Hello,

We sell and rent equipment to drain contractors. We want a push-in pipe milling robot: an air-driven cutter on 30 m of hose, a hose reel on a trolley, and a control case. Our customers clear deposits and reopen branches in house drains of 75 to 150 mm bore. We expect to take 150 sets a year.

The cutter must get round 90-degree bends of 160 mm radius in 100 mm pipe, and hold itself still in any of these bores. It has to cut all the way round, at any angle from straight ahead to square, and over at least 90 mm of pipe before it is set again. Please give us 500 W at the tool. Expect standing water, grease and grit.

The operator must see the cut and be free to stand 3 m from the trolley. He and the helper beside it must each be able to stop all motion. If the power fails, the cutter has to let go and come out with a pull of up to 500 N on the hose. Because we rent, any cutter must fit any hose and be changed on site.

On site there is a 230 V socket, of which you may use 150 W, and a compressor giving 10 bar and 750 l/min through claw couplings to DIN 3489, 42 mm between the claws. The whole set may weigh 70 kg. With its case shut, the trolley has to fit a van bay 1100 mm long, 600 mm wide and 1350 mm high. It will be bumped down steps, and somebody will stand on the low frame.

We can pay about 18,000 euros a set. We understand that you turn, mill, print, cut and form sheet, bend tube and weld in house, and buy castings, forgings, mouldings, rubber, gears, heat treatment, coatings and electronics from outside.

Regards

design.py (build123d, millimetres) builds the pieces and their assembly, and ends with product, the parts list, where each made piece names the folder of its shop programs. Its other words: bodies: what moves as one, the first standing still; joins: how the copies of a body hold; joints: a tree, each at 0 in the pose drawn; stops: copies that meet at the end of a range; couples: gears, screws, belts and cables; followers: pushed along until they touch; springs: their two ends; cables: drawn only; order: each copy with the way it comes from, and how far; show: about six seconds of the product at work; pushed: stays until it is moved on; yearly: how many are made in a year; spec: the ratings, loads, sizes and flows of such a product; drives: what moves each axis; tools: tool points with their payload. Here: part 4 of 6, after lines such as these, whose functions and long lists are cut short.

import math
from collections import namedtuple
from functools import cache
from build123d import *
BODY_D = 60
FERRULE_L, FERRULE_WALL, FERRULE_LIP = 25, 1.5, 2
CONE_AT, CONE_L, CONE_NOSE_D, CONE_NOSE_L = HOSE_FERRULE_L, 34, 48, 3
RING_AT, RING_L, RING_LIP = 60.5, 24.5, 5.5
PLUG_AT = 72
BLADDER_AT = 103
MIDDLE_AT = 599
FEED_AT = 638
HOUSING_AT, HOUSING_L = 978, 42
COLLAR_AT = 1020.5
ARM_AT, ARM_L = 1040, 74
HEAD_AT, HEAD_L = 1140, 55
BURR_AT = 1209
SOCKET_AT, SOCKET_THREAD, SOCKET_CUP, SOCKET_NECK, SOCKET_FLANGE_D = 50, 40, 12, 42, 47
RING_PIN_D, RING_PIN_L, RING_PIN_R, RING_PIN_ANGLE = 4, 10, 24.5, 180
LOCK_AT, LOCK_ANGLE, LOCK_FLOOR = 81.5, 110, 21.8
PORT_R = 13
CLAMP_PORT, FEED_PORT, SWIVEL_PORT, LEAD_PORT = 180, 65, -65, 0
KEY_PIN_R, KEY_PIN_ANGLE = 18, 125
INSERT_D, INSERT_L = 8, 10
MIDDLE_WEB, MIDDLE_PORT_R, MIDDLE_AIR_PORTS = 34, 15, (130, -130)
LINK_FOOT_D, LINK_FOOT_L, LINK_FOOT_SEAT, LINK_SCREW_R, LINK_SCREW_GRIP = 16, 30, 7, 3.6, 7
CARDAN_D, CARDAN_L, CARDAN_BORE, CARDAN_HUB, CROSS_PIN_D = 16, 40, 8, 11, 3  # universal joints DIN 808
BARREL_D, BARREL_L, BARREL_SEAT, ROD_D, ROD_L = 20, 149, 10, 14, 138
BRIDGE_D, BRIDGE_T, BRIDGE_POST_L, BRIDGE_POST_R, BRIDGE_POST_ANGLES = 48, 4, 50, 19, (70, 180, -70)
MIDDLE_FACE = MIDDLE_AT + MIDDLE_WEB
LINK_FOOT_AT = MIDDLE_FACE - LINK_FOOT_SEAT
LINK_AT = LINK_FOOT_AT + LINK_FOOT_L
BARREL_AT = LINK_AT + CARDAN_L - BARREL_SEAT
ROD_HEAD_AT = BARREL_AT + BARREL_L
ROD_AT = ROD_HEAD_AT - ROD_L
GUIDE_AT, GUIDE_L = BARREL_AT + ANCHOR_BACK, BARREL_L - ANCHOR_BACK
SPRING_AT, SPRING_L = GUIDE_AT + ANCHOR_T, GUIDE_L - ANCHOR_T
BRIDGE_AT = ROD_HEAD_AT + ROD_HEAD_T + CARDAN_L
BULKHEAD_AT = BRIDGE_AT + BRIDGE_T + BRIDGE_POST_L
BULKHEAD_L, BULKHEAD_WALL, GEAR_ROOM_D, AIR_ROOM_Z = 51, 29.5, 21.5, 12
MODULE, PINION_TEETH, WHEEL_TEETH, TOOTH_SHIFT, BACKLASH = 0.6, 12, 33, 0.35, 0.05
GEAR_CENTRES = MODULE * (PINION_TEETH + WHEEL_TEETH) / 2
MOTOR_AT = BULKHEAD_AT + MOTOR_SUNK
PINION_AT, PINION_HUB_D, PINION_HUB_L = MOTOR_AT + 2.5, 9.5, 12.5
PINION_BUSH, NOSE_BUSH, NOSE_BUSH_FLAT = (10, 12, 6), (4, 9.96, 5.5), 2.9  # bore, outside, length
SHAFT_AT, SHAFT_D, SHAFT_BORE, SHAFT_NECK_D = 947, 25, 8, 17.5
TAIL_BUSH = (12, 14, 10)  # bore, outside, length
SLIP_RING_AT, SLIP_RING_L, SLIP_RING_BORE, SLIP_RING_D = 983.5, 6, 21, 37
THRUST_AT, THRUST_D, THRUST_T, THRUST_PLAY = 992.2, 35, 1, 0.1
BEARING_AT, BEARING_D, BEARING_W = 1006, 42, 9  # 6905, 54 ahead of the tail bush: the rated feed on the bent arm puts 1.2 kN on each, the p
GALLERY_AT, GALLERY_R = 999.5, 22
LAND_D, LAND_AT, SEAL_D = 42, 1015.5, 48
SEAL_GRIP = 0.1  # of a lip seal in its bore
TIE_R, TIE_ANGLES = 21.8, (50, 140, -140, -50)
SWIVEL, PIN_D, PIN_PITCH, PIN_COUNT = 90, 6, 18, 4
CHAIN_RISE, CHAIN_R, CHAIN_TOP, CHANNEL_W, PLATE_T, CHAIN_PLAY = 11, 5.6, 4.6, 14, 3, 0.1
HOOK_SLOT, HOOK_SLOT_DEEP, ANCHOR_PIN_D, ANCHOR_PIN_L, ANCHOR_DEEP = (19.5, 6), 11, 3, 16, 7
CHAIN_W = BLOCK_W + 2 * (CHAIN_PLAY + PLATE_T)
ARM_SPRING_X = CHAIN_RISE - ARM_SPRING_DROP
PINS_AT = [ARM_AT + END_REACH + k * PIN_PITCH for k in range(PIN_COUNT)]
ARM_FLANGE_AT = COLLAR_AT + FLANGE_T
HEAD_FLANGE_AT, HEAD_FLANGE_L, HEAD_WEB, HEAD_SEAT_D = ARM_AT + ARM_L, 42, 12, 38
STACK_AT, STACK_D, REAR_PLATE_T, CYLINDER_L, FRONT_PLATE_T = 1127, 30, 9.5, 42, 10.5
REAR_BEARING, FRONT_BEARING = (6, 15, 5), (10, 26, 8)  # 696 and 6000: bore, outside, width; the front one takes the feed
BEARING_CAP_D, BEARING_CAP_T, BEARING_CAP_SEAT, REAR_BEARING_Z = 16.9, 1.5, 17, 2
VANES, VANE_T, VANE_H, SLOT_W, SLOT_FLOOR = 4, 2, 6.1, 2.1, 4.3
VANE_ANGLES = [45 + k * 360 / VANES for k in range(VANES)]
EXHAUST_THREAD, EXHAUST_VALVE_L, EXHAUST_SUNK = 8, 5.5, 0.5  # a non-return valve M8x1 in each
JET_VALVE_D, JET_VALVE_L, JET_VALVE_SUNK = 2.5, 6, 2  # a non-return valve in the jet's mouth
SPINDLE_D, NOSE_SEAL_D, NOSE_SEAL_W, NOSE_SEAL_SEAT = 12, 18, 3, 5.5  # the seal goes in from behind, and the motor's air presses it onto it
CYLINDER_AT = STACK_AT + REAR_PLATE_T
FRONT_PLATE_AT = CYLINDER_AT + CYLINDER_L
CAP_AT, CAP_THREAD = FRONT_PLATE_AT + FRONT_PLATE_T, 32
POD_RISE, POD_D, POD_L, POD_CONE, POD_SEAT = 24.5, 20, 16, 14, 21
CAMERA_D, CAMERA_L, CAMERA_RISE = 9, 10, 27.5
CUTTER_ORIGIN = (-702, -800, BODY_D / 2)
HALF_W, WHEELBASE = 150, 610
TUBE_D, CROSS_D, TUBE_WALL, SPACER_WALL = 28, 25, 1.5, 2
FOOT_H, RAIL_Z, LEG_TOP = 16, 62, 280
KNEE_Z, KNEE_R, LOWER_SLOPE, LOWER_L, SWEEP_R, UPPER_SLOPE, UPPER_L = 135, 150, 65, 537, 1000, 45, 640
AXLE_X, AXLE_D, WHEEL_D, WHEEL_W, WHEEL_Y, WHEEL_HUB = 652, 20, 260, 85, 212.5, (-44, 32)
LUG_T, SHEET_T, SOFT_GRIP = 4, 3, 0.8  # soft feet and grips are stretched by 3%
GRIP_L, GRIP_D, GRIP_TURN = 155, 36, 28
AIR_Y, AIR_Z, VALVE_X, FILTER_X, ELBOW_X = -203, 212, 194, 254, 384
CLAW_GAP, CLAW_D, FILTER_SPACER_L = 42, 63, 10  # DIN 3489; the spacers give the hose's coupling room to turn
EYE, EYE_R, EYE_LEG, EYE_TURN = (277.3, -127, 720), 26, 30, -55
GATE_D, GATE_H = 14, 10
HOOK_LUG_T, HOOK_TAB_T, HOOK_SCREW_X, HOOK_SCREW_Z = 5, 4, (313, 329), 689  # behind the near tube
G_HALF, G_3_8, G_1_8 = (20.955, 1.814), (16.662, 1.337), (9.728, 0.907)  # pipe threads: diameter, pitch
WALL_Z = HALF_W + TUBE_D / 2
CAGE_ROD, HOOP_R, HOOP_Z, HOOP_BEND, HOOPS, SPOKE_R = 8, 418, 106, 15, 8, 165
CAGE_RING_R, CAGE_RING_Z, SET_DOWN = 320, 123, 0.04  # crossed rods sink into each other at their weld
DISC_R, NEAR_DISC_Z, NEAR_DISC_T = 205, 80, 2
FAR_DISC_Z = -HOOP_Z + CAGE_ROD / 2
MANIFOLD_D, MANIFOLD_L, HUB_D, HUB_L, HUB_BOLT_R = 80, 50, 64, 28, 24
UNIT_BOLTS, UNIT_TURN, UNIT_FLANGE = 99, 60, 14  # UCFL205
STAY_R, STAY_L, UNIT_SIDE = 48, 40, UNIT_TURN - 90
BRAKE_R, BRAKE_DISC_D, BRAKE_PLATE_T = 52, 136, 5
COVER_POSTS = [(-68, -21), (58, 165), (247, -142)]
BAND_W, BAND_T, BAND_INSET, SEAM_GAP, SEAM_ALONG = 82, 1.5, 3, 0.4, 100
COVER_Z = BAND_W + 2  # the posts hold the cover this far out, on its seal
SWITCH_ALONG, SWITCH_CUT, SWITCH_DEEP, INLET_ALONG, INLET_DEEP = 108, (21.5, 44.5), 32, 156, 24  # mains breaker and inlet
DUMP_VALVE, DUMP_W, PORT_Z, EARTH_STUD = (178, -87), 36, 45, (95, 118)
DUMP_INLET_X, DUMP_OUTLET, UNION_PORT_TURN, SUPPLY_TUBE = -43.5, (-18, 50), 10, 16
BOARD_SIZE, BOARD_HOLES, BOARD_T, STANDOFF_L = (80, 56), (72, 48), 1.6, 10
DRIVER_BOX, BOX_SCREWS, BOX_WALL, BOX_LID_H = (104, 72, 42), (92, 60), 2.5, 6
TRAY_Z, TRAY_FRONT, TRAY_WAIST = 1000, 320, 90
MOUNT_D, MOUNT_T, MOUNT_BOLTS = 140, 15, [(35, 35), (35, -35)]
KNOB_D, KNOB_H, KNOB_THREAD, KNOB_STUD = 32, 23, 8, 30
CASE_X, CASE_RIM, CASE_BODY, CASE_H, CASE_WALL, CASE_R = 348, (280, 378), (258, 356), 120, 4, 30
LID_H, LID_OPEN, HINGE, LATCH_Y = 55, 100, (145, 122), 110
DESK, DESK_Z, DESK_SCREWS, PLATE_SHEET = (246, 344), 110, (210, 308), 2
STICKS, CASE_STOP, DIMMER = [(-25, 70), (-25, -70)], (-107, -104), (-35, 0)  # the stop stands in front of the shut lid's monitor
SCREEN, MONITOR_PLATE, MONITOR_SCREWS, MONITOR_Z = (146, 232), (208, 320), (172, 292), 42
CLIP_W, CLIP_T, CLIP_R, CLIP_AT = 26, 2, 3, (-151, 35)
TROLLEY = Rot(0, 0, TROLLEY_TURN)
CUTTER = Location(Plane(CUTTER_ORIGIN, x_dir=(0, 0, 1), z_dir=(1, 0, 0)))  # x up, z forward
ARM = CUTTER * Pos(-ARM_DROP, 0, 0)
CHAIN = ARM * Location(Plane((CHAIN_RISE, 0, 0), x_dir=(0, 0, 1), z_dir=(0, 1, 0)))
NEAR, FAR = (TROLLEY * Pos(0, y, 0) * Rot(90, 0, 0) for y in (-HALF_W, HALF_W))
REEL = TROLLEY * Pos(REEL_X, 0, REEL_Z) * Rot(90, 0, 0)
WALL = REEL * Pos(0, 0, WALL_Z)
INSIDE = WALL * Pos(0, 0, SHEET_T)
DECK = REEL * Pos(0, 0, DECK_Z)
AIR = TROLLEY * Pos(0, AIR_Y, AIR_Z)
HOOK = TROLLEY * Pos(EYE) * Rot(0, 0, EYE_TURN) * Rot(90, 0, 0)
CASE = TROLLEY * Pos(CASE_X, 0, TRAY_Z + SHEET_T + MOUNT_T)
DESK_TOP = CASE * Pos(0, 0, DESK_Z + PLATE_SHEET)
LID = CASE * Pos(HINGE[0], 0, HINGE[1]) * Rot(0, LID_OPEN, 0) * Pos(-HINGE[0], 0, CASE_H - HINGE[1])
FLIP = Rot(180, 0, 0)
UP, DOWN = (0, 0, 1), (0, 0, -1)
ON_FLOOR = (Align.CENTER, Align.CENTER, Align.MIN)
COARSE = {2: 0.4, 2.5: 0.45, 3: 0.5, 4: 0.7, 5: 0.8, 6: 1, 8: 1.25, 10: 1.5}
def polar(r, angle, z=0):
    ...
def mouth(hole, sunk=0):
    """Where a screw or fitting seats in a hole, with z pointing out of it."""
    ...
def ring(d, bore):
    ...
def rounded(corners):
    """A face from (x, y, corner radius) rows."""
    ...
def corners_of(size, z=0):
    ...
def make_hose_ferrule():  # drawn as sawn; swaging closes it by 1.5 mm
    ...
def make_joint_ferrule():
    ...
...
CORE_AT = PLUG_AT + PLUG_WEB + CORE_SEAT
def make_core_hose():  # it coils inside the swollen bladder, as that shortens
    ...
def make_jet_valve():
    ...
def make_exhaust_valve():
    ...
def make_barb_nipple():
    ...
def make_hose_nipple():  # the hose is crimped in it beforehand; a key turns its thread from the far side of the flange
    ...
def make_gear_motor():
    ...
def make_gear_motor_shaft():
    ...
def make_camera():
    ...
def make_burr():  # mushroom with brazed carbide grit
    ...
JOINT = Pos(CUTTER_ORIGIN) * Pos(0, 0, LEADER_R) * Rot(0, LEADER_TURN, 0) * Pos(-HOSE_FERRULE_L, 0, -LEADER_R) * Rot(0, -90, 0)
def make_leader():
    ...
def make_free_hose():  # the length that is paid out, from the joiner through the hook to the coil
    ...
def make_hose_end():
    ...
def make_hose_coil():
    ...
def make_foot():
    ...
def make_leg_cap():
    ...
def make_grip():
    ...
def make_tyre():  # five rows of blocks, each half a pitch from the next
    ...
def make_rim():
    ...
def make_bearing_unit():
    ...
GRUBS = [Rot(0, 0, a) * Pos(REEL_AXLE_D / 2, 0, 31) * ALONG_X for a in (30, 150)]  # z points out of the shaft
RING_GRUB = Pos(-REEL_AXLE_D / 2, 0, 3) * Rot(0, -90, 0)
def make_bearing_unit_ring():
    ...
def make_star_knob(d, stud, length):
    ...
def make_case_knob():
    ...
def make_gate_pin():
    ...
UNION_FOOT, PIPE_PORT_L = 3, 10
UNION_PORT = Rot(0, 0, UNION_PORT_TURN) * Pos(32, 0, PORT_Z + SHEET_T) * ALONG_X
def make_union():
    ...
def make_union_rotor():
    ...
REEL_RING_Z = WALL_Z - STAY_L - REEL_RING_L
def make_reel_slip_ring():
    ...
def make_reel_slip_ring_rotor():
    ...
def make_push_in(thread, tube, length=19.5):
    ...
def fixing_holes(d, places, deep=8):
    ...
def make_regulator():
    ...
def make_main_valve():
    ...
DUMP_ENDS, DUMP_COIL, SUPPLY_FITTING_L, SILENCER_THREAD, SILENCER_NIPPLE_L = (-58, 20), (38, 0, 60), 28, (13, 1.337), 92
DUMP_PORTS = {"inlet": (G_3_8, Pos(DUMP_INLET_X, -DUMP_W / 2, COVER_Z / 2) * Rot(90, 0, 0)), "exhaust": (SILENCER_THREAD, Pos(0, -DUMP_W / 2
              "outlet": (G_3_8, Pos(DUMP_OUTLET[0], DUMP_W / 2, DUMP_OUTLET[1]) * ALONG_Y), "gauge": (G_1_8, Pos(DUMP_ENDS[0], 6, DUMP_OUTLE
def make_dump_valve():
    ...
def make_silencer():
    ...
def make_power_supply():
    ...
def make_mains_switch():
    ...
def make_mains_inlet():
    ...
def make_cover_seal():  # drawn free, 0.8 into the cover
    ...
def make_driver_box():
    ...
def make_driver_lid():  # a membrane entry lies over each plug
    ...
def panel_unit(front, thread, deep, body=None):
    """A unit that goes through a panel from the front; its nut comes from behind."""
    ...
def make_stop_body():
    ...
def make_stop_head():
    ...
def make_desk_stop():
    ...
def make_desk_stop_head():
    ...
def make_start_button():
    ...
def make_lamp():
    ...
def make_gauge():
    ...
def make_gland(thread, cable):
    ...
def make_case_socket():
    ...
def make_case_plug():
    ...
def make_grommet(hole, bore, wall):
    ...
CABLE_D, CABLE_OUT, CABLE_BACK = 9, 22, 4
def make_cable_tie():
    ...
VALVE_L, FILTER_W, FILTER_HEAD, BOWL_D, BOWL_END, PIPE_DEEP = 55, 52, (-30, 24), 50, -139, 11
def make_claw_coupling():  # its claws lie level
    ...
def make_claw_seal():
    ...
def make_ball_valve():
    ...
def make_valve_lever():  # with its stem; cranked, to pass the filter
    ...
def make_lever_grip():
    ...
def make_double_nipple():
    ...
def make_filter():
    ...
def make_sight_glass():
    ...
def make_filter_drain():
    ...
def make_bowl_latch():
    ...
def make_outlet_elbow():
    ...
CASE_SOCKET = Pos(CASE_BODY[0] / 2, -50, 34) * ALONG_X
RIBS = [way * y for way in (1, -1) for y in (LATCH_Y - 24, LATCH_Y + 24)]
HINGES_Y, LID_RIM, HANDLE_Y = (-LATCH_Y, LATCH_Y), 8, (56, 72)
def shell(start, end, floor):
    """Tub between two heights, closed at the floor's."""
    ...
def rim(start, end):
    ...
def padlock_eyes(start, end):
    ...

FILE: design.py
def make_case_base():
    front, rear, side = -CASE_BODY[0] / 2, CASE_BODY[0] / 2, CASE_BODY[1] / 2
    with BuildPart() as base:
        shell(0, CASE_H, 0)
        extrude(*rim(CASE_H - 9, CASE_H), dir=UP)
        padlock_eyes(CASE_H - 9, CASE_H)
        for y in RIBS:
            for way in (-1, 1):
                rib = rounded([(way * (rear - 14), 1, 0), (way * (rear + 9), 1, 18), (way * (rear + 10), CASE_H - 5, 0), (way * (rear - 1), CASE_H - 5, 0), (way * (rear - 1), 14, 0)])
                extrude(Plane.XZ.offset(-y) * rib, 3.5, both=True)
        for way in (1, -1):
            block((-3, 3), (way * (side - 1), way * (side + 5)), (CASE_H - 40, CASE_H - 8))
            block((front - 18, front + 1), (way * HANDLE_Y[0], way * HANDLE_Y[1]), (30, 100))  # the handle, folded down
            for x in (-75, 75):
                with Locations(Pos(x, way * side, CASE_H - 21) * Rot(-way * 90, 0, 0)):  # rivets of the panel frame
                    Cone(4, 2.5, 1.5, align=ON_FLOOR)
                block((x - 16, x + 16), (way * (side - 30), way * (side - 18)), (-2.5, 1))  # feet
        rod(18, -60, 60, on=Pos(front - 11, 0, 40) * ALONG_Y)
        block((front - 8, front + 1), (-54, 54), (CASE_H - 36, CASE_H - 8))  # name plate
        rod(28, -1, 7, on=Pos(front, 0, 67) * Rot(0, -90, 0))  # pressure valve
        for y in HINGES_Y:
            for way in (1, -1):
                rod(12, -6, 6, on=Pos(HINGE[0], y + way * 21, HINGE[1]) * ALONG_Y)
                block((rear, HINGE[0] + 5), (y + way * 15, y + way * 27), (CASE_H - 12, CASE_H - 0.5))
            rod(4, -16, 16, on=Pos(HINGE[0], y, HINGE[1]) * ALONG_Y)
        with Locations(Pos(HINGE[0], 0, HINGE[1]) * Rot(0, LID_OPEN, 0)):  # the open lid's rim leans on this stop
            block((-10, 12), (-20, 20), (LID_RIM + CASE_H - HINGE[1], 12))
        block((rear - 1, HINGE[0] + 10), (-20, 20), (HINGE[1] - 15, HINGE[1] - 9))
        for x, y, _ in corners_of(DESK_SCREWS):
            rod(16, CASE_WALL - 1, DESK_Z, on=Pos(x, y))
            rod(4, DESK_Z - 10, DESK_Z, Mode.SUBTRACT, Pos(x, y))
        rod(22, 1, 18)  # takes the mount's knob
        rod(KNOB_THREAD, 0, 15, Mode.SUBTRACT)
        for y in HINGES_Y:
            extrude(Pos(HINGE[0], y, HINGE[1]) * ALONG_Y * ring(14.4, 4), 15, both=True, mode=Mode.SUBTRACT)
        rod(16.2, -8, 1, Mode.SUBTRACT, CASE_SOCKET)
    return base.part

def make_case_lid():
    front, rear, pivot = -CASE_BODY[0] / 2, CASE_BODY[0] / 2, HINGE[1] - CASE_H
    with BuildPart() as lid:
        shell(0, LID_H, LID_H)
        extrude(*rim(0, LID_RIM), dir=UP)
        with BuildSketch():  # the seal's groove
            RectangleRounded(CASE_BODY[0] + 10, CASE_BODY[1] + 10, CASE_R + 2)
            RectangleRounded(CASE_BODY[0] + 2, CASE_BODY[1] + 2, CASE_R - 2, mode=Mode.SUBTRACT)
        extrude(amount=2, mode=Mode.SUBTRACT)
        for y in (*RIBS, *[way * (y + 3.5) for way in (1, -1) for y in (HANDLE_Y[0], sum(HANDLE_Y) / 2 + 6)]):
            rib = rounded([(front + 1, 0, 0), (front - 26, 0, 4), (front - 26, 26, 12), (front + 6, LID_H - 4, 0), (front + 1, LID_H - 16, 0)])
            extrude(Plane.XZ.offset(-y) * rib, 3.5, both=True)
        for way in (1, -1):
            block((front - 23, front - 2), (way * HANDLE_Y[0], way * (LATCH_Y - 24)), (0, 6))  # a ribbed pad over each end of the handle
        padlock_eyes(0, 6)
        for y in HINGES_Y:
            for way in (1, -1):
                rod(19, -6.5, 6.5, Mode.SUBTRACT, Pos(HINGE[0], y + way * 21, pivot) * ALONG_Y)
            block((rear, HINGE[0]), (y - 14.5, y + 14.5), (pivot, pivot + 7))
            rod(14, -14.5, 14.5, on=Pos(HINGE[0], y, pivot) * ALONG_Y)
            rod(4.2, -15, 15, Mode.SUBTRACT, Pos(HINGE[0], y, pivot) * ALONG_Y)
        for x, y, _ in corners_of(MONITOR_SCREWS):
            rod(12, MONITOR_Z, LID_H - 1, on=Pos(x, y))
            rod(4, MONITOR_Z, LID_H - 3, Mode.SUBTRACT, Pos(x, y))
    return lid.part


@cache
def make_latch():
    with BuildPart() as latch:
        rod(8, -20.5, 20.5, on=ALONG_Y)
        block((-56, 0), (-13, 13), (-1, 6))
        for x in (-50, -30):
            block((x - 2, x + 2), (-13, 13), (-12, 0))
    return latch.part


def make_monitor():
    with BuildPart() as monitor:
        with BuildSketch():
            RectangleRounded(SCREEN[0] + 34, SCREEN[1] + 26, 10)
        extrude(amount=13)
        fillet(monitor.edges().group_by(Axis.Z)[-1], 2)
        block((-SCREEN[0] / 2, SCREEN[0] / 2), (-SCREEN[1] / 2, SCREEN[1] / 2), (10, 13), Mode.SUBTRACT)
        for x, y, _ in corners_of((SCREEN[0] + 38, SCREEN[1] + 30)):  # corner guards, each with its screw
            toward = lambda step: (x - math.copysign(step, x), y - math.copysign(step, y))
            extrude(rounded([(x, y, 12), (toward(32)[0], y, 1), (x, toward(32)[1], 1)]), 15, dir=UP)
            rod(6, 14, 15, Mode.SUBTRACT, Pos(toward(10)))
        fixing_holes(4, MONITOR_FIXINGS, 6)
    return monitor.part


def make_screen():
    with BuildPart() as glass:
        with BuildSketch(Plane.XY.offset(10)):
            Rectangle(SCREEN[0] - 3, SCREEN[1] - 3)
        extrude(amount=1)
    return glass.part


@cache
def make_joystick():
    return panel_unit([(30, 0), (30, 3), (22, 5), (22, 9), (14, 11), (14, 15), (6, 18), (6, 24), (10, 26), (9.5, 33.5, 1), (6, 33.5), (6, 35, 0.5)], 22, 32, 21)


def make_dimmer():
    return panel_unit([(16, 0), (16, 9), (23, 10), (23, 14), (13, 17), (13, 21), (16, 23), (16, 34, 2)], 10, 22)


# ---- Places
def body_at(station):
    return CUTTER * Pos(0, 0, station)


def arm_at(station):
    return ARM * Pos(0, 0, station)


def tied(path, part):
    """A place on the near frame tube, with x toward the cable that is tied to it."""
    along = path % part
    return NEAR * Location(Plane(path @ part, x_dir=Vector(along.Y, -along.X) * CABLE_BACK + Vector(0, 0, CABLE_OUT), z_dir=along))


PINION = CUTTER * Pos(GEAR_CENTRES, 0, 0) * Rot(0, 0, 180 / PINION_TEETH)
POD = arm_at(HEAD_AT) * Pos(POD_RISE, 0, 0)
SIDES = (-HALF_W, HALF_W)
WHEELS = [TROLLEY * Pos(AXLE_X, 0, WHEEL_D / 2) * Rot(turn, 0, 0) for turn in (90, -90)]
UNITS = [WALL * Rot(0, 0, UNIT_TURN) * FLIP, REEL * Pos(0, 0, -WALL_Z) * Rot(0, 0, UNIT_TURN)]
UNIT_SEATS = [unit * Pos(way * UNIT_BOLTS / 2, 0, 0) for unit in UNITS for way in (1, -1)]
BRAKE = REEL * Pos(BRAKE_AT) * FLIP
BRAKE_STUD, PAD_Z = 80, BRAKE_PLATE_T - FAR_DISC_Z
UNDER_DECK, NEAR_DISC = DECK * Pos(0, 0, -SHEET_T), REEL * Pos(0, 0, NEAR_DISC_Z)
MANIFOLD = NEAR_DISC * Pos(0, 0, -MANIFOLD_L)
PANEL = {name: INSIDE * place for name, place in ON_BAND.items()}
LAMPS = [PANEL[f"lamp {k}"] for k in (-1, 0, 1)]
BEHIND_BAND, BEHIND_DESK = Pos(0, 0, -BAND_T) * FLIP, Pos(0, 0, -PLATE_SHEET) * FLIP
BALL_VALVE = AIR * Pos(VALVE_X, 0, 0) * ALONG_X * Rot(0, 0, 180)
GATE = HOOK * Pos(-EYE_LEG - GATE_D / 2, 0, 0) * ALONG_Y
TRAY = TROLLEY * Pos(0, 0, TRAY_Z)
MONITOR = LID * Pos(0, 0, MONITOR_Z) * FLIP
BOX = DECK * DRIVER_BOARD
BOARD_SEATS = [BOX * Pos(0, 0, BOX_WALL), INSIDE * RELAY_BOARD, DESK_TOP * DESK_BOARD * BEHIND_DESK]
BOARDS = [seat * Pos(0, 0, STANDOFF_L) for seat in BOARD_SEATS]
TIES = [tied(main_path(), part) for part in (0.39, 0.525, 0.72)] + [tied(brace_path(), 0.39)]
CLAW = AIR * Pos(VALVE_X - VALVE_L / 2, 0, 0) * Rot(0, -90, 0)
UNDER_TRAY = CASE * Pos(0, 0, -MOUNT_T - SHEET_T)
MAINS_SWITCH = INSIDE * wall_frame(1, SWITCH_ALONG)
HOSE_INLET, HOSE_TAIL = (DECK * HOSE_END * mouth(hole) for hole in (HOSE_BLOCK_AIR, HOSE_BLOCK_TAIL))
ON_DUMP = {name: INSIDE * Pos(DUMP_VALVE) * port for name, (_, port) in DUMP_PORTS.items()}
SUPPLY_FITTINGS = [ON_DUMP["inlet"], ON_DUMP["outlet"], WALL * UNION_PORT]
HOOK_LUG = NEAR * Pos(0, 0, -TUBE_D / 2 - HOOK_LUG_T)
CARDANS = [body_at(station + CARDAN_L / 2) for station in (LINK_AT, BRIDGE_AT - CARDAN_L)]
CROSS_PINS = [cardan * Pos(0, 0, way * (CARDAN_L / 2 - CROSS_PIN_Z)) * ALONG_X for cardan in CARDANS for way in (-1, 1)]
AIR_FITTINGS = [body_at(station) * mouth(hole) for station, ports in ((MIDDLE_AT, MIDDLE_AIR), (BULKHEAD_AT, BULKHEAD_AIR)) for hole in ports]
ARM_SPRING = ARM * Pos(ARM_SPRING_X, 0, 0)
ANCHORS = [arm_at(station) * mouth(hole, ANCHOR_PIN_L + 1.2) for station, hole in ((ARM_FLANGE_AT, ARM_ANCHOR), (HEAD_FLANGE_AT, HEAD_ANCHOR))]
STOP_PINS = [CHAIN * Pos(station - STOP_X * (-1) ** k, STOP_Y, CHAIN_W / 2) for k, station in enumerate(PINS_AT)]
JET_VALVE = arm_at(HEAD_AT) * mouth(JET_SEAT, JET_VALVE_SUNK)

if __name__ == "__main__":
    assembly = Compound(children=[
        *[side * make_main_tube() for side in (NEAR, FAR)],  # Main tube
        *[side * make_brace() for side in (NEAR, FAR)],  # Brace
        *[TROLLEY * Pos(WHEELBASE / 2, y, RAIL_Z) * make_rail() for y in SIDES],  # Rail
        TROLLEY * Pos(0, 0, RAIL_Z) * Rot(0, 0, -90) * make_cross_tube(),  # Cross tube-1
        TROLLEY * Pos(TOP_TUBE.X, 0, TOP_TUBE.Y) * Rot(0, 90 - UPPER_SLOPE, 0) * Rot(0, 0, 90) * make_top_tube(),  # Top tube-1
        *[TROLLEY * Pos(WHEELBASE, y, FOOT_H) * make_rear_leg() for y in SIDES],  # Rear leg
        *[side * Pos(AXLE_X, WHEEL_D / 2, -LUG_T / 2) * make_axle_lug() for side in (NEAR, FAR)],  # Axle lug
        WHEELS[0] * make_wheel_axle(),  # Wheel axle-1
        NEAR * Pos(0, 0, TUBE_D / 2) * make_strut(),  # Strut-1
        WALL * make_back_plate(),  # Back plate-1
        REEL * Pos(0, 0, -WALL_Z - BRAKE_PLATE_T) * make_bearing_plate(),  # Bearing plate-1
        BRAKE * Pos(0, 0, WALL_Z + BRAKE_PLATE_T) * make_brake_boss(),  # Brake boss-1
        INSIDE * make_housing_band(),  # Housing band-1
        TRAY * make_case_tray(),  # Case tray-1
        HOOK_LUG * make_hook_lug(),  # Hook lug-1
        HOOK_LUG * Pos(0, 0, -HOOK_TAB_T) * make_hook_tab(),  # Hook tab-1
        *[HOOK_LUG * mouth(hole, -HOOK_TAB_T) * make_button_screw(5, 10) for hole in HOOK_LUG_HOLES],  # Hook screw
        HOOK * make_guide_hook(),  # Guide hook-1
        *[GATE * Pos(0, 0, way * EYE_R - GATE_H / 2) * make_gate_bush() for way in (-1, 1)],  # Gate bush
        GATE * Pos(0, 0, -EYE_R - GATE_H / 2) * FLIP * make_gate_pin(),  # Gate pin-1
        *[TROLLEY * Pos(x, y, 0) * make_foot() for x in (0, WHEELBASE) for y in SIDES],  # Foot
        *[TROLLEY * Pos(WHEELBASE, y, LEG_TOP) * make_leg_cap() for y in SIDES],  # Leg cap
        *[TROLLEY * Pos(TUBE_END.X, y, TUBE_END.Y) * Rot(0, 90 - UPPER_SLOPE, 0) * Rot(0, 0, math.copysign(90 - GRIP_TURN, y)) * make_grip() for y in SIDES],  # Grip
        *[wheel * Pos(0, 0, SPACER_AT) * make_wheel_spacer() for wheel in WHEELS],  # Wheel spacer
        *[wheel * Pos(0, 0, WHEEL_Y) * make_tyre() for wheel in WHEELS],  # Tyre
        *[wheel * Pos(0, 0, WHEEL_Y) * make_rim() for wheel in WHEELS],  # Rim
        *[wheel * Pos(0, 0, AXLE_HALF) * make_ring(8.4, 24, 2) for wheel in WHEELS],  # Wheel washer
        *[wheel * Pos(0, 0, AXLE_HALF + 2) * make_bolt(8, 16, 13, 5.3) for wheel in WHEELS],  # Wheel bolt
        *[tie * make_cable_tie() for tie in TIES],  # Cable tie

        CLAW * make_claw_coupling(),  # Claw coupling-1
        CLAW * make_claw_seal(),  # Claw seal-1
        BALL_VALVE * make_ball_valve(),  # Ball valve-1
        BALL_VALVE * make_valve_lever(),  # Valve lever-1
        BALL_VALVE * make_lever_grip(),  # Lever grip-1
        BALL_VALVE * Pos(0, 0, VALVE_L / 2) * make_double_nipple(),  # Double nipple-1
        AIR * Pos(FILTER_X, 0, 0) * make_filter(),  # Air filter-1
        AIR * Pos(FILTER_X, 0, 0) * make_filter_drain(),  # Filter drain-1
        AIR * Pos(FILTER_X, 0, 0) * make_bowl_latch(),  # Bowl latch-1
        AIR * Pos(FILTER_X, 0, 0) * make_sight_glass(),  # Sight glass-1
        AIR * Pos(FILTER_X + FILTER_W / 2, 0, 0) * ALONG_X * make_outlet_elbow(),  # Outlet elbow-1
        *[NEAR * Pos(x, z, TUBE_D / 2 + SHEET_T) * make_ring(5.3, 10, FILTER_SPACER_L) for x, z, _ in FILTER_SCREWS],  # Filter spacer
        *[NEAR * Pos(x, z, TUBE_D / 2) * FLIP * make_button_screw(5, 20) for x, z, _ in FILTER_SCREWS],  # Filter screw

        *[unit * make_bearing_unit() for unit in UNITS],  # Reel bearing
        *[unit * make_bearing_unit_ring() for unit in UNITS],  # Reel bearing ring
        *[unit * grub * Pos(0, 0, 5) * make_set_screw(6, 5) for unit in UNITS for grub in GRUBS],  # Bearing grub
        *[seat * Pos(0, 0, -t) * FLIP * make_bolt(12, 35, 18, 7.5) for seat, t in zip(UNIT_SEATS, (SHEET_T, SHEET_T, BRAKE_PLATE_T, BRAKE_PLATE_T))],  # Bearing bolt
        *[seat * Pos(0, 0, UNIT_FLANGE) * make_ring(13, 24, 2.5) for seat in UNIT_SEATS],  # Bearing washer
        *[seat * Pos(0, 0, UNIT_FLANGE + 2.5) * make_nut(12, 18, 10.8) for seat in UNIT_SEATS],  # Bearing nut
        BRAKE * Pos(0, 0, PAD_Z) * make_brake_pad(),  # Brake pad-1
        BRAKE * Pos(0, 0, PAD_Z + PAD_L - PAD_HOLE.tap_depth + BRAKE_STUD) * make_star_knob(40, 8, BRAKE_STUD),  # Brake knob-1
        WALL * make_union(),  # Rotary union-1
        WALL * make_union_rotor(),  # Union rotor-1
        REEL * Pos(0, 0, REEL_RING_Z) * Rot(0, 0, UNIT_SIDE + 180) * make_reel_slip_ring(),  # Reel slip ring-1
        REEL * Pos(0, 0, REEL_RING_Z) * make_reel_slip_ring_rotor(),  # Reel slip ring rotor-1
        REEL * Pos(0, 0, REEL_RING_Z) * RING_GRUB * Pos(0, 0, 10) * make_set_screw(4, 10),  # Slip ring grub-1
        WALL * Pos(STAY_HOLE) * FLIP * make_ring(5.3, 10, STAY_L),  # Stay spacer-1
        INSIDE * Pos(STAY_HOLE) * Pos(0, 0, UNION_FOOT) * make_cap_screw(5, 55),  # Stay screw-1
        INSIDE * SUPPLY * make_power_supply(),  # Power supply-1
        *[WALL * Pos(p) * FLIP * make_button_screw(4, 10) for p in SUPPLY_SCREWS],  # Supply screw
        *[INSIDE * Pos(p) * Pos(0, 0, SUPPLY_FOOT) * make_nut(4, 7, 3.2) for p in SUPPLY_SCREWS],  # Supply nut
        INSIDE * Pos(DUMP_VALVE) * make_dump_valve(),  # Dump valve-1
        *[WALL * Pos(p) * FLIP * make_button_screw(5, 10) for p in DUMP_SCREWS],  # Dump valve screw
        ON_DUMP["exhaust"] * make_silencer(),  # Silencer-1
        *[place * make_push_in(G_3_8[0], SUPPLY_TUBE, SUPPLY_FITTING_L) for place in SUPPLY_FITTINGS],  # Supply fitting
        ON_DUMP["gauge"] * make_push_in(G_1_8[0], 6),  # Gauge fitting-1
        PANEL["inlet"] * make_mains_inlet(),  # Mains inlet-1
        PANEL["inlet"] * BEHIND_BAND * make_nut(20, 24, 4),  # Inlet nut-1
        MAINS_SWITCH * make_mains_switch(),  # Mains switch-1
        INSIDE * Pos(STATOR_HOLE) * make_grommet(10, 4, SHEET_T),  # Lead grommet-1
        WALL * Pos(EARTH_STUD) * FLIP * make_button_screw(4, 10),  # Earth screw-1
        INSIDE * Pos(EARTH_STUD) * make_ring(4.3, 8, 0.5),  # Earth washer-1
        INSIDE * Pos(*EARTH_STUD, 0.5) * make_nut(4, 7, 3.2),  # Earth nut-1
        PANEL["stop"] * make_stop_body(),  # Stop button-1
        PANEL["stop"] * make_stop_head(),  # Stop head-1
        PANEL["start"] * make_start_button(),  # Start button-1
        *[PANEL[name] * BEHIND_BAND * make_nut(22, 26, 4) for name in ("stop", "start")],  # Panel nut
        *[lamp * make_lamp() for lamp in LAMPS],  # Lamp
        *[lamp * BEHIND_BAND * make_nut(6, 10, 2) for lamp in LAMPS],  # Lamp nut
        PANEL["gauge"] * make_gauge(),  # Gauge-1
        PANEL["gauge"] * BEHIND_BAND * make_ring(35.8, 42, 5),  # Gauge ring-1
        PANEL["air"] * make_grommet(24, 18, BAND_T),  # Grommet-1
        PANEL["case"] * make_gland(16, CABLE_D),  # Gland-1
        *[place * make_nut(16, 20, 3) for place in (PANEL["case"] * BEHIND_BAND, CASE * CASE_SOCKET * Pos(0, 0, -CASE_WALL) * FLIP)],  # Gland nut
        *[INSIDE * Pos(p) * make_cover_post() for p in COVER_POSTS],  # Cover post
        *[WALL * Pos(p) * FLIP * make_button_screw(5, 10) for p in COVER_POSTS],  # Post screw
        INSIDE * make_cover_seal(),  # Cover seal-1
        INSIDE * Pos(0, 0, COVER_Z) * make_side_cover(),  # Side cover-1
        *[INSIDE * Pos(*p, COVER_Z + SHEET_T) * make_button_screw(5, 10) for p in COVER_POSTS],  # Cover screw

        UNDER_DECK * make_drum_disc(),  # Drum disc-1
        *[REEL * Rot(0, 0, a) * Rot(90, 0, 0) * make_hoop() for a in HOOP_ANGLES],  # Hoop
        *[REEL * Pos(0, 0, z) * Rot(0, 0, 10) * make_cage_ring() for z in (CAGE_RING_Z, SET_DOWN - HOOP_Z - CAGE_ROD)],  # Cage ring
        DECK * make_drum_hub(),  # Drum hub-1
        UNDER_DECK * Pos(0, 0, -BRAKE_PLATE_T) * make_brake_disc(),  # Brake disc-1
        *[UNDER_DECK * Pos(x, y, -BRAKE_PLATE_T) * FLIP * make_button_screw(5, 16) for x, y, _ in HUB_BOLTS],  # Hub bolt
        *[UNDER_DECK * Pos(p) * FLIP * make_button_screw(5, 10) for p in DECK_SCREWS[:-2]],  # Deck screw
        *[UNDER_DECK * Pos(p) * FLIP * make_button_screw(5, 8) for p in DECK_SCREWS[-2:]],  # Block screw
        DECK * mouth(HUB_SCREW, HUB_D / 2 - AXLE_FLAT - 20) * make_set_screw(8, 20),  # Hub screw-1
        *[DECK * Pos(p) * make_drum_post() for p in DRUM_POSTS],  # Drum post
        *[place * make_button_screw(6, 12) for place in [*(UNDER_DECK * Pos(p) * FLIP for p in DRUM_POSTS), *(NEAR_DISC * Pos(x, y, NEAR_DISC_T) for x, y, _ in DRUM_POSTS)]],  # Disc screw
        NEAR_DISC * make_hub_disc(),  # Hub disc-1
        MANIFOLD * make_manifold(),  # Manifold-1
        *[NEAR_DISC * Pos(x, y, NEAR_DISC_T) * make_button_screw(5, 10) for x, y, _ in MANIFOLD_BOLTS],  # Manifold screw
        *[MANIFOLD * Pos(0, 0, z) * make_o_ring(25, 2) for z in MANIFOLD_SEALS],  # Manifold seal
        *[MANIFOLD * mouth(hole) * make_push_in(G_1_8[0], 6) for hole in MANIFOLD_PILOTS],  # Pilot fitting
        *[place * make_push_in(G_3_8[0], 12) for place in (MANIFOLD * mouth(MANIFOLD_MAIN), HOSE_INLET)],  # Main fitting
        *[DECK * place * make_regulator() for place in REGULATORS[:2]],  # Regulator
        DECK * REGULATORS[2] * make_regulator(),  # Swivel regulator-1
        DECK * MAIN_VALVE * make_main_valve(),  # Motor valve-1
        DECK * HOSE_END * make_hose_block(),  # Hose block-1
        HOSE_TAIL * make_hose_tail(),  # Hose tail-1
        HOSE_TAIL * Pos(0, 0, TAIL_COLLAR_L) * make_hose_end(),  # Hose end-1
        BOX * make_driver_box(),  # Driver box-1
        BOX * make_driver_lid(),  # Driver lid-1
        *[BOX * Pos(p) * FLIP * make_button_screw(3, 10) for p in corners_of(BOARD_HOLES, -SHEET_T)],  # Box screw
        *[BOX * Pos(p) * make_button_screw(3, 12) for p in corners_of(BOX_SCREWS, DRIVER_BOX[2])],  # Box lid screw
        REEL * make_reel_axle(),  # Reel axle-1
        REEL * make_hose_coil(),  # Hose coil-1
        BOARDS[0] * make_driver_board(),  # Driver board-1
        BOARDS[1] * make_relay_board(),  # Relay board-1
        BOARDS[2] * make_joystick_board(),  # Joystick board-1
        *[seat * Pos(p) * make_nut(3, 5.5, STANDOFF_L) for seat in BOARD_SEATS for p in corners_of(BOARD_HOLES)],  # Standoff
        *[seat * Pos(p) * FLIP * make_button_screw(3, 6) for seat, t in zip(BOARD_SEATS[1:], (SHEET_T, PLATE_SHEET)) for p in corners_of(BOARD_HOLES, -t)],  # Standoff screw
        *[board * Pos(p) * make_button_screw(3, 6) for board in BOARDS for p in corners_of(BOARD_HOLES, BOARD_T)],  # Board screw

        CASE * make_case_base(),  # Case-1
        LID * make_case_lid(),  # Case lid-1
        *[LID * Pos(-CASE_BODY[0] / 2 - 18, y, 14) * make_latch() for y in HINGES_Y],  # Latch
        CASE * make_case_mount(),  # Case mount-1
        *[UNDER_TRAY * Pos(p) * FLIP * make_button_screw(5, 16) for p in MOUNT_BOLTS],  # Mount screw
        UNDER_TRAY * FLIP * make_case_knob(),  # Case knob-1
        CASE * CASE_SOCKET * make_case_socket(),  # Case socket-1
        CASE * CASE_SOCKET * make_case_plug(),  # Case plug-1
        CASE * Pos(*CLIP_AT, CLIP_T / 2) * Rot(90, 0, 0) * make_case_clip(),  # Case clip-1
        *[CASE * mouth(hole, -CLIP_T) * make_button_screw(3, 10) for hole in CLIP_SCREWS],  # Clip screw
        CASE * Pos(0, 0, DESK_Z) * make_control_plate(),  # Control plate-1
        *[DESK_TOP * Pos(p) * make_button_screw(4, 10) for p in corners_of(DESK_SCREWS)],  # Desk screw
        DESK_TOP * Pos(DESK_LEAD) * make_grommet(10, 6.5, PLATE_SHEET),  # Desk grommet-1
        *[DESK_TOP * Pos(p) * make_joystick() for p in STICKS],  # Joystick
        DESK_TOP * Pos(CASE_STOP) * make_desk_stop(),  # Desk stop-1
        DESK_TOP * Pos(CASE_STOP) * make_desk_stop_head(),  # Desk stop head-1
        *[DESK_TOP * Pos(p) * BEHIND_DESK * make_nut(22, 26, 4) for p in (*STICKS, CASE_STOP)],  # Desk nut
        DESK_TOP * Pos(DIMMER) * make_dimmer(),  # Dimmer-1
        DESK_TOP * Pos(DIMMER) * BEHIND_DESK * make_nut(10, 13, 2.5),  # Dimmer nut-1
        MONITOR * make_monitor_plate(),  # Monitor plate-1
        MONITOR * Pos(0, 0, PLATE_SHEET) * make_monitor(),  # Monitor-1
        MONITOR * Pos(0, 0, PLATE_SHEET) * make_screen(),  # Screen-1
        *[MONITOR * Pos(p) * FLIP * make_button_screw(4, 6) for p in MONITOR_FIXINGS],  # Monitor screw
        *[MONITOR * Pos(p) * make_button_screw(4, 10) for p in corners_of(MONITOR_SCREWS, PLATE_SHEET)],  # Lid screw

        JOINT * make_free_hose(),  # Supply hose-1
        JOINT * Pos(0, 0, JOINER_COLLAR) * make_joint_ferrule(),  # Joint ferrule-1
        JOINT * make_hose_joiner(),  # Hose joiner-1
        *[place * make_hose_ferrule() for place in (body_at(0), JOINT * FLIP, HOSE_TAIL * Pos(0, 0, TAIL_COLLAR_L))],  # Hose ferrule
        Pos(CUTTER_ORIGIN) * make_leader(),  # Leader-1
        body_at(CONE_AT) * make_cone(),  # Cone-1
        body_at(CONE_AT) * mouth(WATER_PORT, 2.5) * make_set_screw(4, 4),  # Water plug-1
        body_at(SOCKET_AT) * make_bayonet_socket(),  # Bayonet socket-1
        body_at(RING_AT) * make_bayonet_ring(),  # Bayonet ring-1
        body_at(RING_AT + 0.3) * Pos(RING_PIN_HOLE.at[:2]) * make_dowel(RING_PIN_D, RING_PIN_L),  # Ring pin-1
        body_at(RING_AT) * mouth(RING_LOCK, BODY_D / 2 - LOCK_FLOOR - 8) * make_set_screw(4, 8),  # Ring screw-1
        body_at(PLUG_AT) * make_bayonet_plug(),  # Bayonet plug-1

        body_at(PLUG_AT - INSERT_L) * Pos(polar(PORT_R, LEAD_PORT)) * make_dowel(INSERT_D, INSERT_L),  # Contact socket-1
        body_at(PLUG_AT) * Pos(polar(PORT_R, LEAD_PORT)) * make_dowel(INSERT_D, INSERT_L),  # Contact plug-1
        body_at(PLUG_AT - 3) * Pos(polar(KEY_PIN_R, KEY_PIN_ANGLE)) * make_dowel(3, 10),  # Key pin-1
        body_at(PLUG_AT + PORT_SEAT / 2) * make_o_ring(10, 1.5),  # Air seal-1
        *[body_at(PLUG_AT + PORT_SEAT / 2) * Pos(polar(PORT_R, a)) * make_o_ring(3, 1.5) for a in (CLAMP_PORT, FEED_PORT, SWIVEL_PORT)],  # Port seal
        *[body_at(station) * mouth(hole) * make_barb_nipple() for station, ports in ((SOCKET_AT, SOCKET_PORTS), (PLUG_AT, PLUG_PORTS), (MIDDLE_AT, MIDDLE_PORTS), (BULKHEAD_AT, [BULKHEAD_PORT])) for hole in ports],  # Barb nipple
        *[place * make_air_fitting() for place in AIR_FITTINGS],  # Air fitting
        *[body_at(station) * mouth(port) * make_core_end() for station, port in ((PLUG_AT, PLUG_CORE), (MIDDLE_AT, MIDDLE_CORE))],  # Core end
        body_at(CORE_AT) * make_core_hose(),  # Core hose-1
        body_at(BLADDER_AT + FERRULE_LIP) * make_bladder(),  # Bladder-1
        body_at(BLADDER_AT + FERRULE_LIP) * make_ply(BLADDER_CORDS),  # Bladder cords-1
        body_at(BLADDER_AT + FERRULE_LIP) * make_ply(BLADDER_KNIT),  # Bladder knit-1
        *[place * make_small_ferrule() for place in (body_at(BLADDER_AT), body_at(MIDDLE_AT + FERRULE_L) * FLIP, arm_at(HEAD_AT) * FLIP)],  # Small ferrule
        body_at(MIDDLE_AT) * make_middle_bulkhead(),  # Middle bulkhead-1
        body_at(MIDDLE_FACE - INSERT_L) * Pos(polar(MIDDLE_PORT_R, LEAD_PORT)) * make_dowel(INSERT_D, INSERT_L),  # Feedthrough-1
        body_at(FEED_AT + FERRULE_LIP) * make_feed_sleeve(),  # Feed sleeve-1
        body_at(FEED_AT + FERRULE_LIP) * make_ply(FEED_CORDS),  # Feed cords-1
        *[place * make_large_ferrule() for place in (body_at(FEED_AT), body_at(HOUSING_AT) * FLIP)],  # Large ferrule
        body_at(LINK_FOOT_AT) * make_link_foot(),  # Link foot-1
        body_at(LINK_FOOT_AT + LINK_FOOT_SEAT / 2) * make_o_ring(13, 1.5),  # Link seal-1
        *[body_at(MIDDLE_AT) * mouth(hole) * make_cap_screw(4, 16) for hole in LINK_SCREWS],  # Link screw
        *[cardan * make_link_joint() for cardan in CARDANS],  # Link joint
        *[CROSS_PINS[k] * make_spring_pin(CARDAN_D) for k in (0, 2, 3)],  # Link pin
        CROSS_PINS[1] * make_spring_pin(BARREL_D),  # Barrel pin-1
        body_at(GUIDE_AT) * make_spring_anchor(),  # Spring anchor-1
        body_at(GUIDE_AT) * make_sleeve_guide(),  # Sleeve guide-1
        body_at(BARREL_AT) * make_link_barrel(),  # Link barrel-1
        *[body_at(BARREL_AT) * Location(seat) * make_parallel_key() for seat in KEY_SEATS],  # Link key
        body_at(ROD_AT) * make_link_rod(),  # Link rod-1
        body_at(ROD_HEAD_AT) * make_rod_head(),  # Rod head-1
        body_at(SPRING_AT) * make_return_spring(),  # Return spring-1
        body_at(BRIDGE_AT - CARDAN_L) * make_joint_spring(),  # Joint spring-1
        body_at(BRIDGE_AT) * make_bridge_plate(),  # Bridge plate-1
        *[body_at(BRIDGE_AT + BRIDGE_T) * Pos(p) * make_bridge_post() for p in BRIDGE_POSTS],  # Bridge post
        *[body_at(BRIDGE_AT) * Pos(p) * FLIP * make_button_screw(5, 12) for p in BRIDGE_POSTS],  # Bridge screw

        body_at(BULKHEAD_AT) * make_drive_bulkhead(),  # Drive bulkhead-1
        body_at(MOTOR_AT) * Pos(GEAR_CENTRES, 0, 0) * make_gear_motor(),  # Gear motor-1
        PINION * Pos(0, 0, MOTOR_AT) * make_gear_motor_shaft(),  # Gear motor shaft-1
        *[body_at(BULKHEAD_AT) * mouth(hole, hole.depth) * make_cap_screw(2, 20) for hole in MOTOR_SCREWS],  # Motor screw
        PINION * Pos(0, 0, PINION_AT) * make_pinion(),  # Pinion-1
        PINION * Pos(0, 0, PINION_AT) * make_ring(*PINION_BUSH),  # Pinion bush-1
        body_at(BULKHEAD_AT + BULKHEAD_L - NOSE_BUSH[2]) * Pos(GEAR_CENTRES, 0, 0) * Rot(0, 0, 180) * make_nose_bush(),  # Nose bush-1
        PINION * Pos(0, 0, PINION_AT) * mouth(PINION_SCREW, 0.25) * make_set_screw(3, 3),  # Pinion screw-1
        *[body_at(BULKHEAD_AT) * Pos(polar(TIE_R, a)) * FLIP * make_cap_screw(3, 60) for a in TIE_ANGLES],  # Tie screw
        body_at(HOUSING_AT) * make_rotary_housing(),  # Rotary housing-1
        body_at(HOUSING_AT + HOUSING_SEAL_W / 2) * make_o_ring(50, 1.5),  # Housing seal-1
        body_at(HOUSING_AT + HOUSING_PILOT + 0.3) * Pos(polar(GALLERY_R, GALLERY_ANGLE)) * make_o_ring(3, 1),  # Passage seal-1
        body_at(HOUSING_AT) * mouth(GALLERY_PLUG, 0.3) * make_set_screw(3, 4),  # Gallery plug-1
        *[body_at(station) * make_o_ring(25, 2) for station in GALLERY_SEALS],  # Gallery seal
        body_at(BEARING_AT) * make_ring(31.3, BEARING_D, BEARING_W),  # Head bearing-1
        body_at(BEARING_AT) * make_ring(SHAFT_D, 30.8, BEARING_W),  # Head bearing ring-1
        body_at(BULKHEAD_AT + BUSH_Z) * make_ring(*TAIL_BUSH),  # Tail bush-1
        body_at(THRUST_AT) * make_ring(SHAFT_D + 0.1, THRUST_D, THRUST_T),  # Thrust washer-1
        body_at(HOUSING_AT + HOUSING_L - 4) * make_ring(LAND_D, SEAL_D + SEAL_GRIP, 4),  # Lip seal-1
        body_at(SHAFT_AT) * make_hollow_shaft(),  # Hollow shaft-1
        body_at(SHAFT_AT + TAIL_GROOVE) * make_o_ring(9, 1.5),  # Tail seal-1
        body_at(THRUST_AT - 1.2) * make_circlip(23.9, 1.2, 2.4, 4.4),  # Circlip-1
        body_at(SLIP_RING_AT) * make_ring(29.1, SLIP_RING_D - 0.05, SLIP_RING_L),  # Head slip ring-1
        body_at(SLIP_RING_AT) * make_ring(SLIP_RING_BORE, 29, SLIP_RING_L),  # Head slip ring rotor-1

        body_at(COLLAR_AT) * make_cone_collar(),  # Cone collar-1
        *[body_at(ARM_FLANGE_AT + COLLAR_GRIP) * Pos(p) * make_cap_screw(3, 10) for p in COLLAR_SCREWS],  # Collar screw
        arm_at(ARM_FLANGE_AT) * make_arm_flange(),  # Arm flange-1
        arm_at(ARM_FLANGE_AT + FACE_SEAL_DEEP / 2) * make_o_ring(36, 1.5),  # Arm seal-1
        arm_at(ARM_FLANGE_AT - FACE_SEAL_DEEP / 2) * Pos(CHAIN_RISE, 0, 0) * make_o_ring(9, 1.5),  # Arm port seal-1
        *[body_at(ARM_FLANGE_AT + ARM_FLANGE_GRIP) * Pos(p) * make_cap_screw(4, 12) for p in ARM_SCREWS],  # Arm screw
        *[arm_at(station) * mouth(port[1]) * make_hose_nipple() for station, port in ((ARM_FLANGE_AT, ARM_AIR), (HEAD_FLANGE_AT, HEAD_AIR))],  # Hose nipple
        *[CHAIN * Pos(station + PIN_PITCH / 2, 0, 0) * Rot(0, turn, 0) * Pos(0, 0, -CHAIN_W / 2) * make_link_plate() for station in PINS_AT[::2] for turn in (180, 0)],  # Link plate
        CHAIN * Pos(PINS_AT[1] + PIN_PITCH / 2, 0, 0) * make_chain_block(),  # Chain block-1
        *[pin * make_stop_pin() for pin in STOP_PINS],  # Stop pin
        *[pin * Pos(0, 0, -CHAIN_W - STOP_CLIP_T) * Rot(0, 0, 90) * make_circlip(STOP_CLIP_ROOT, STOP_CLIP_T, 1, 2.7) for pin in STOP_PINS],  # Stop clip
        ARM_SPRING * Pos(0, 0, ARM_AT) * Rot(0, 0, 90) * make_arm_spring(),  # Arm spring-1
        *[anchor * make_dowel(ANCHOR_PIN_D, ANCHOR_PIN_L) for anchor in ANCHORS],  # Anchor pin
        arm_at(ARM_AT) * make_arm_sleeve(),  # Arm sleeve-1
        arm_at(ARM_AT) * make_ply(ARM_CORDS),  # Arm cords-1
        arm_at(HEAD_FLANGE_AT) * make_head_flange(),  # Head flange-1
        arm_at(HEAD_SEAL_AT) * make_o_ring(35, 1.5),  # Head seal-1
        arm_at(HEAD_AT) * make_head(),  # Head-1
        *[arm_at(HEAD_AT) * mouth(hole, HEAD_SCREW_SUNK) * make_countersunk_screw() for hole in HEAD_SCREW_HOLES],  # Head screw
        *[arm_at(HEAD_AT) * mouth(hole, EXHAUST_SUNK) * make_exhaust_valve() for hole in HEAD_EXHAUSTS],  # Exhaust valve
        JET_VALVE * make_jet_valve(),  # Jet valve-1
        POD * make_camera_pod(),  # Camera pod-1
        POD * Pos(CAMERA_RISE - POD_RISE, 0, POD_L - CAMERA_L) * make_camera(),  # Camera-1
        *[POD * mouth(hole, hole.depth) * make_cap_screw(2, 8) for hole in POD_TOP_HOLES],  # Pod screw
        arm_at(STACK_AT) * make_rear_plate(),  # Rear plate-1
        arm_at(CYLINDER_AT) * make_motor_cylinder(),  # Motor cylinder-1
        arm_at(FRONT_PLATE_AT) * make_front_plate(),  # Front plate-1
        arm_at(HEAD_FLANGE_AT + DOWEL_Z) * Pos(DOWEL) * make_dowel(2, 20),  # Stack pin-1
        arm_at(STACK_AT) * make_bearing_cap(),  # Bearing cap-1
        arm_at(STACK_AT + REAR_BEARING_Z) * make_ring(9.4, *REAR_BEARING[1:]),  # Rear bearing-1
        arm_at(STACK_AT + REAR_BEARING_Z) * make_ring(REAR_BEARING[0], 8.9, REAR_BEARING[2]),  # Rear bearing ring-1
        arm_at(FRONT_PLATE_AT + FRONT_BEARING_Z) * make_ring(15.6, *FRONT_BEARING[1:]),  # Front bearing-1
        arm_at(FRONT_PLATE_AT + FRONT_BEARING_Z) * make_ring(FRONT_BEARING[0], 15.1, FRONT_BEARING[2]),  # Front bearing ring-1
        arm_at(STACK_AT) * Rot(0, 0, VANE_ANGLES[0]) * make_rotor(),  # Rotor-1
        *[arm_at(CYLINDER_AT + CYLINDER_L / 2) * Rot(0, 0, a) * Pos(vane_tip(a) - VANE_H / 2, VANE_T / 2, 0) * Rot(90, 0, 0) * make_vane() for a in VANE_ANGLES],  # Vane
        arm_at(CAP_AT) * make_nose_cap(),  # Nose cap-1
        arm_at(CAP_AT) * mouth(CAP_LOCK, 0.3) * make_set_screw(3, 4),  # Cap plug-1
        arm_at(CAP_AT + NOSE_SEAL_SEAT - NOSE_SEAL_W) * make_ring(SPINDLE_D, NOSE_SEAL_D + SEAL_GRIP, NOSE_SEAL_W),  # Nose seal-1
        arm_at(CAP_AT) * Rot(0, 0, VANE_ANGLES[0]) * make_spindle_sleeve(),  # Spindle sleeve-1
        arm_at(BURR_AT) * make_burr(),  # Burr-1
    ])


# ---- The product
def spot(frame, *point):
    return [round(v, 3) for v in (frame * Pos(*point)).position]


def way(frame, *direction):
    return [round(v, 5) for v in ((frame * Pos(*direction)).position - frame.position).normalized()]


def copies(name, last, first=1):
    return [f"{name}-{k}" for k in range(first, last + 1)]


def made(name, material, finish, **more):
    return {name: {"folder": name.lower().replace(" ", "_"), "material": material, "finish": finish, **more}}


def bought(name, what, finish, material=None, grams=None, *threads, **more):
    entry = {"bought": what, "finish": finish, "material": material, "grams": grams, "threads": list(threads), **more}
    return {name: {key: value for key, value in entry.items() if value}}


def standard(what, *names):
    return {name: {"bought": what, "finish": "stainless steel"} for name in names}


def thread(male, d, pitch, start, end, at=Pos()):
    return {"male": male, "d": d, "pitch": pitch, "from": spot(at, 0, 0, start), "to": spot(at, 0, 0, end)}


def tapped_holes(d, places, deep):
    return [thread(False, d, COARSE[d], 0, deep, Pos(p)) for p in places]


S303, S304, S420, ALU, SHEET_ALU = "stainless steel 303", "stainless steel 304", "stainless steel 420", "aluminium 6061-T6", "aluminium 5052-H32"
BRIGHT, BLASTED, BLACK, RUBBER, ARAMID = "stainless steel", "stainless steel", "black plastic", "black rubber", "yellow fabric"
CASE_NAME, WHEEL_NAME = "watertight case 360 x 275 x 175 with hinged lid and two latches", "pneumatic wheel 260 x 85, block tread, plastic rim, bore 20"
GEAR_MOTOR, HEAD_BEARING = "planetary gear motor 22 x 60, 24 V 0.6 A, 455:1, 14 rpm, 2.2 N m", "sealed stainless ball bearing 6905, 25 x 42 x 9, static rating 4.5 kN"
UNIT_NAME, UNION = "stainless two-bolt flange ball bearing, bore 25, 130 x 68", "rotary air union, one way, G3/8 port, M16x1.5 rotor, 10 bar"
REEL_RING, HEAD_RING = "through-bore slip ring, bore 25, 8 ways, 5 A", "pancake slip ring 21 x 37 x 6, 4 ways, 1 A"
STOP, BALL, FILTER = "emergency stop, 22 mm hole, red mushroom on yellow collar, 2 NC", "brass ball cock with red lever, G1/2", "air filter and water separator G1/2 with metal bowl and drain"
DESK_STOP, CLAW_NAME = "emergency stop, 22 mm hole, red head 28 on a tall yellow collar, 2 NC", "claw coupling DIN 3489, 42 mm between the claws, G1/2 male, with its rubber seal"
CONNECTOR = "sealed 10-way round connector 5 A, panel socket for a 16 hole with its screwed cable plug"
CORD_PLY = "aramid hose-cord fabric 0.5 thick, 1100 dtex, 8 cords a cm, calendered with "
BOX_NAME = "polycarbonate box 104 x 72 x 42, IP66, with a sealed lid and six membrane entries"
MONITOR_NAME, HOSE_NAME = "10.4 inch colour monitor 24 V 8 W", "supply hose 25 mm with push rod, three 4 mm tubes and an 8-core cable"

PIECES = {}
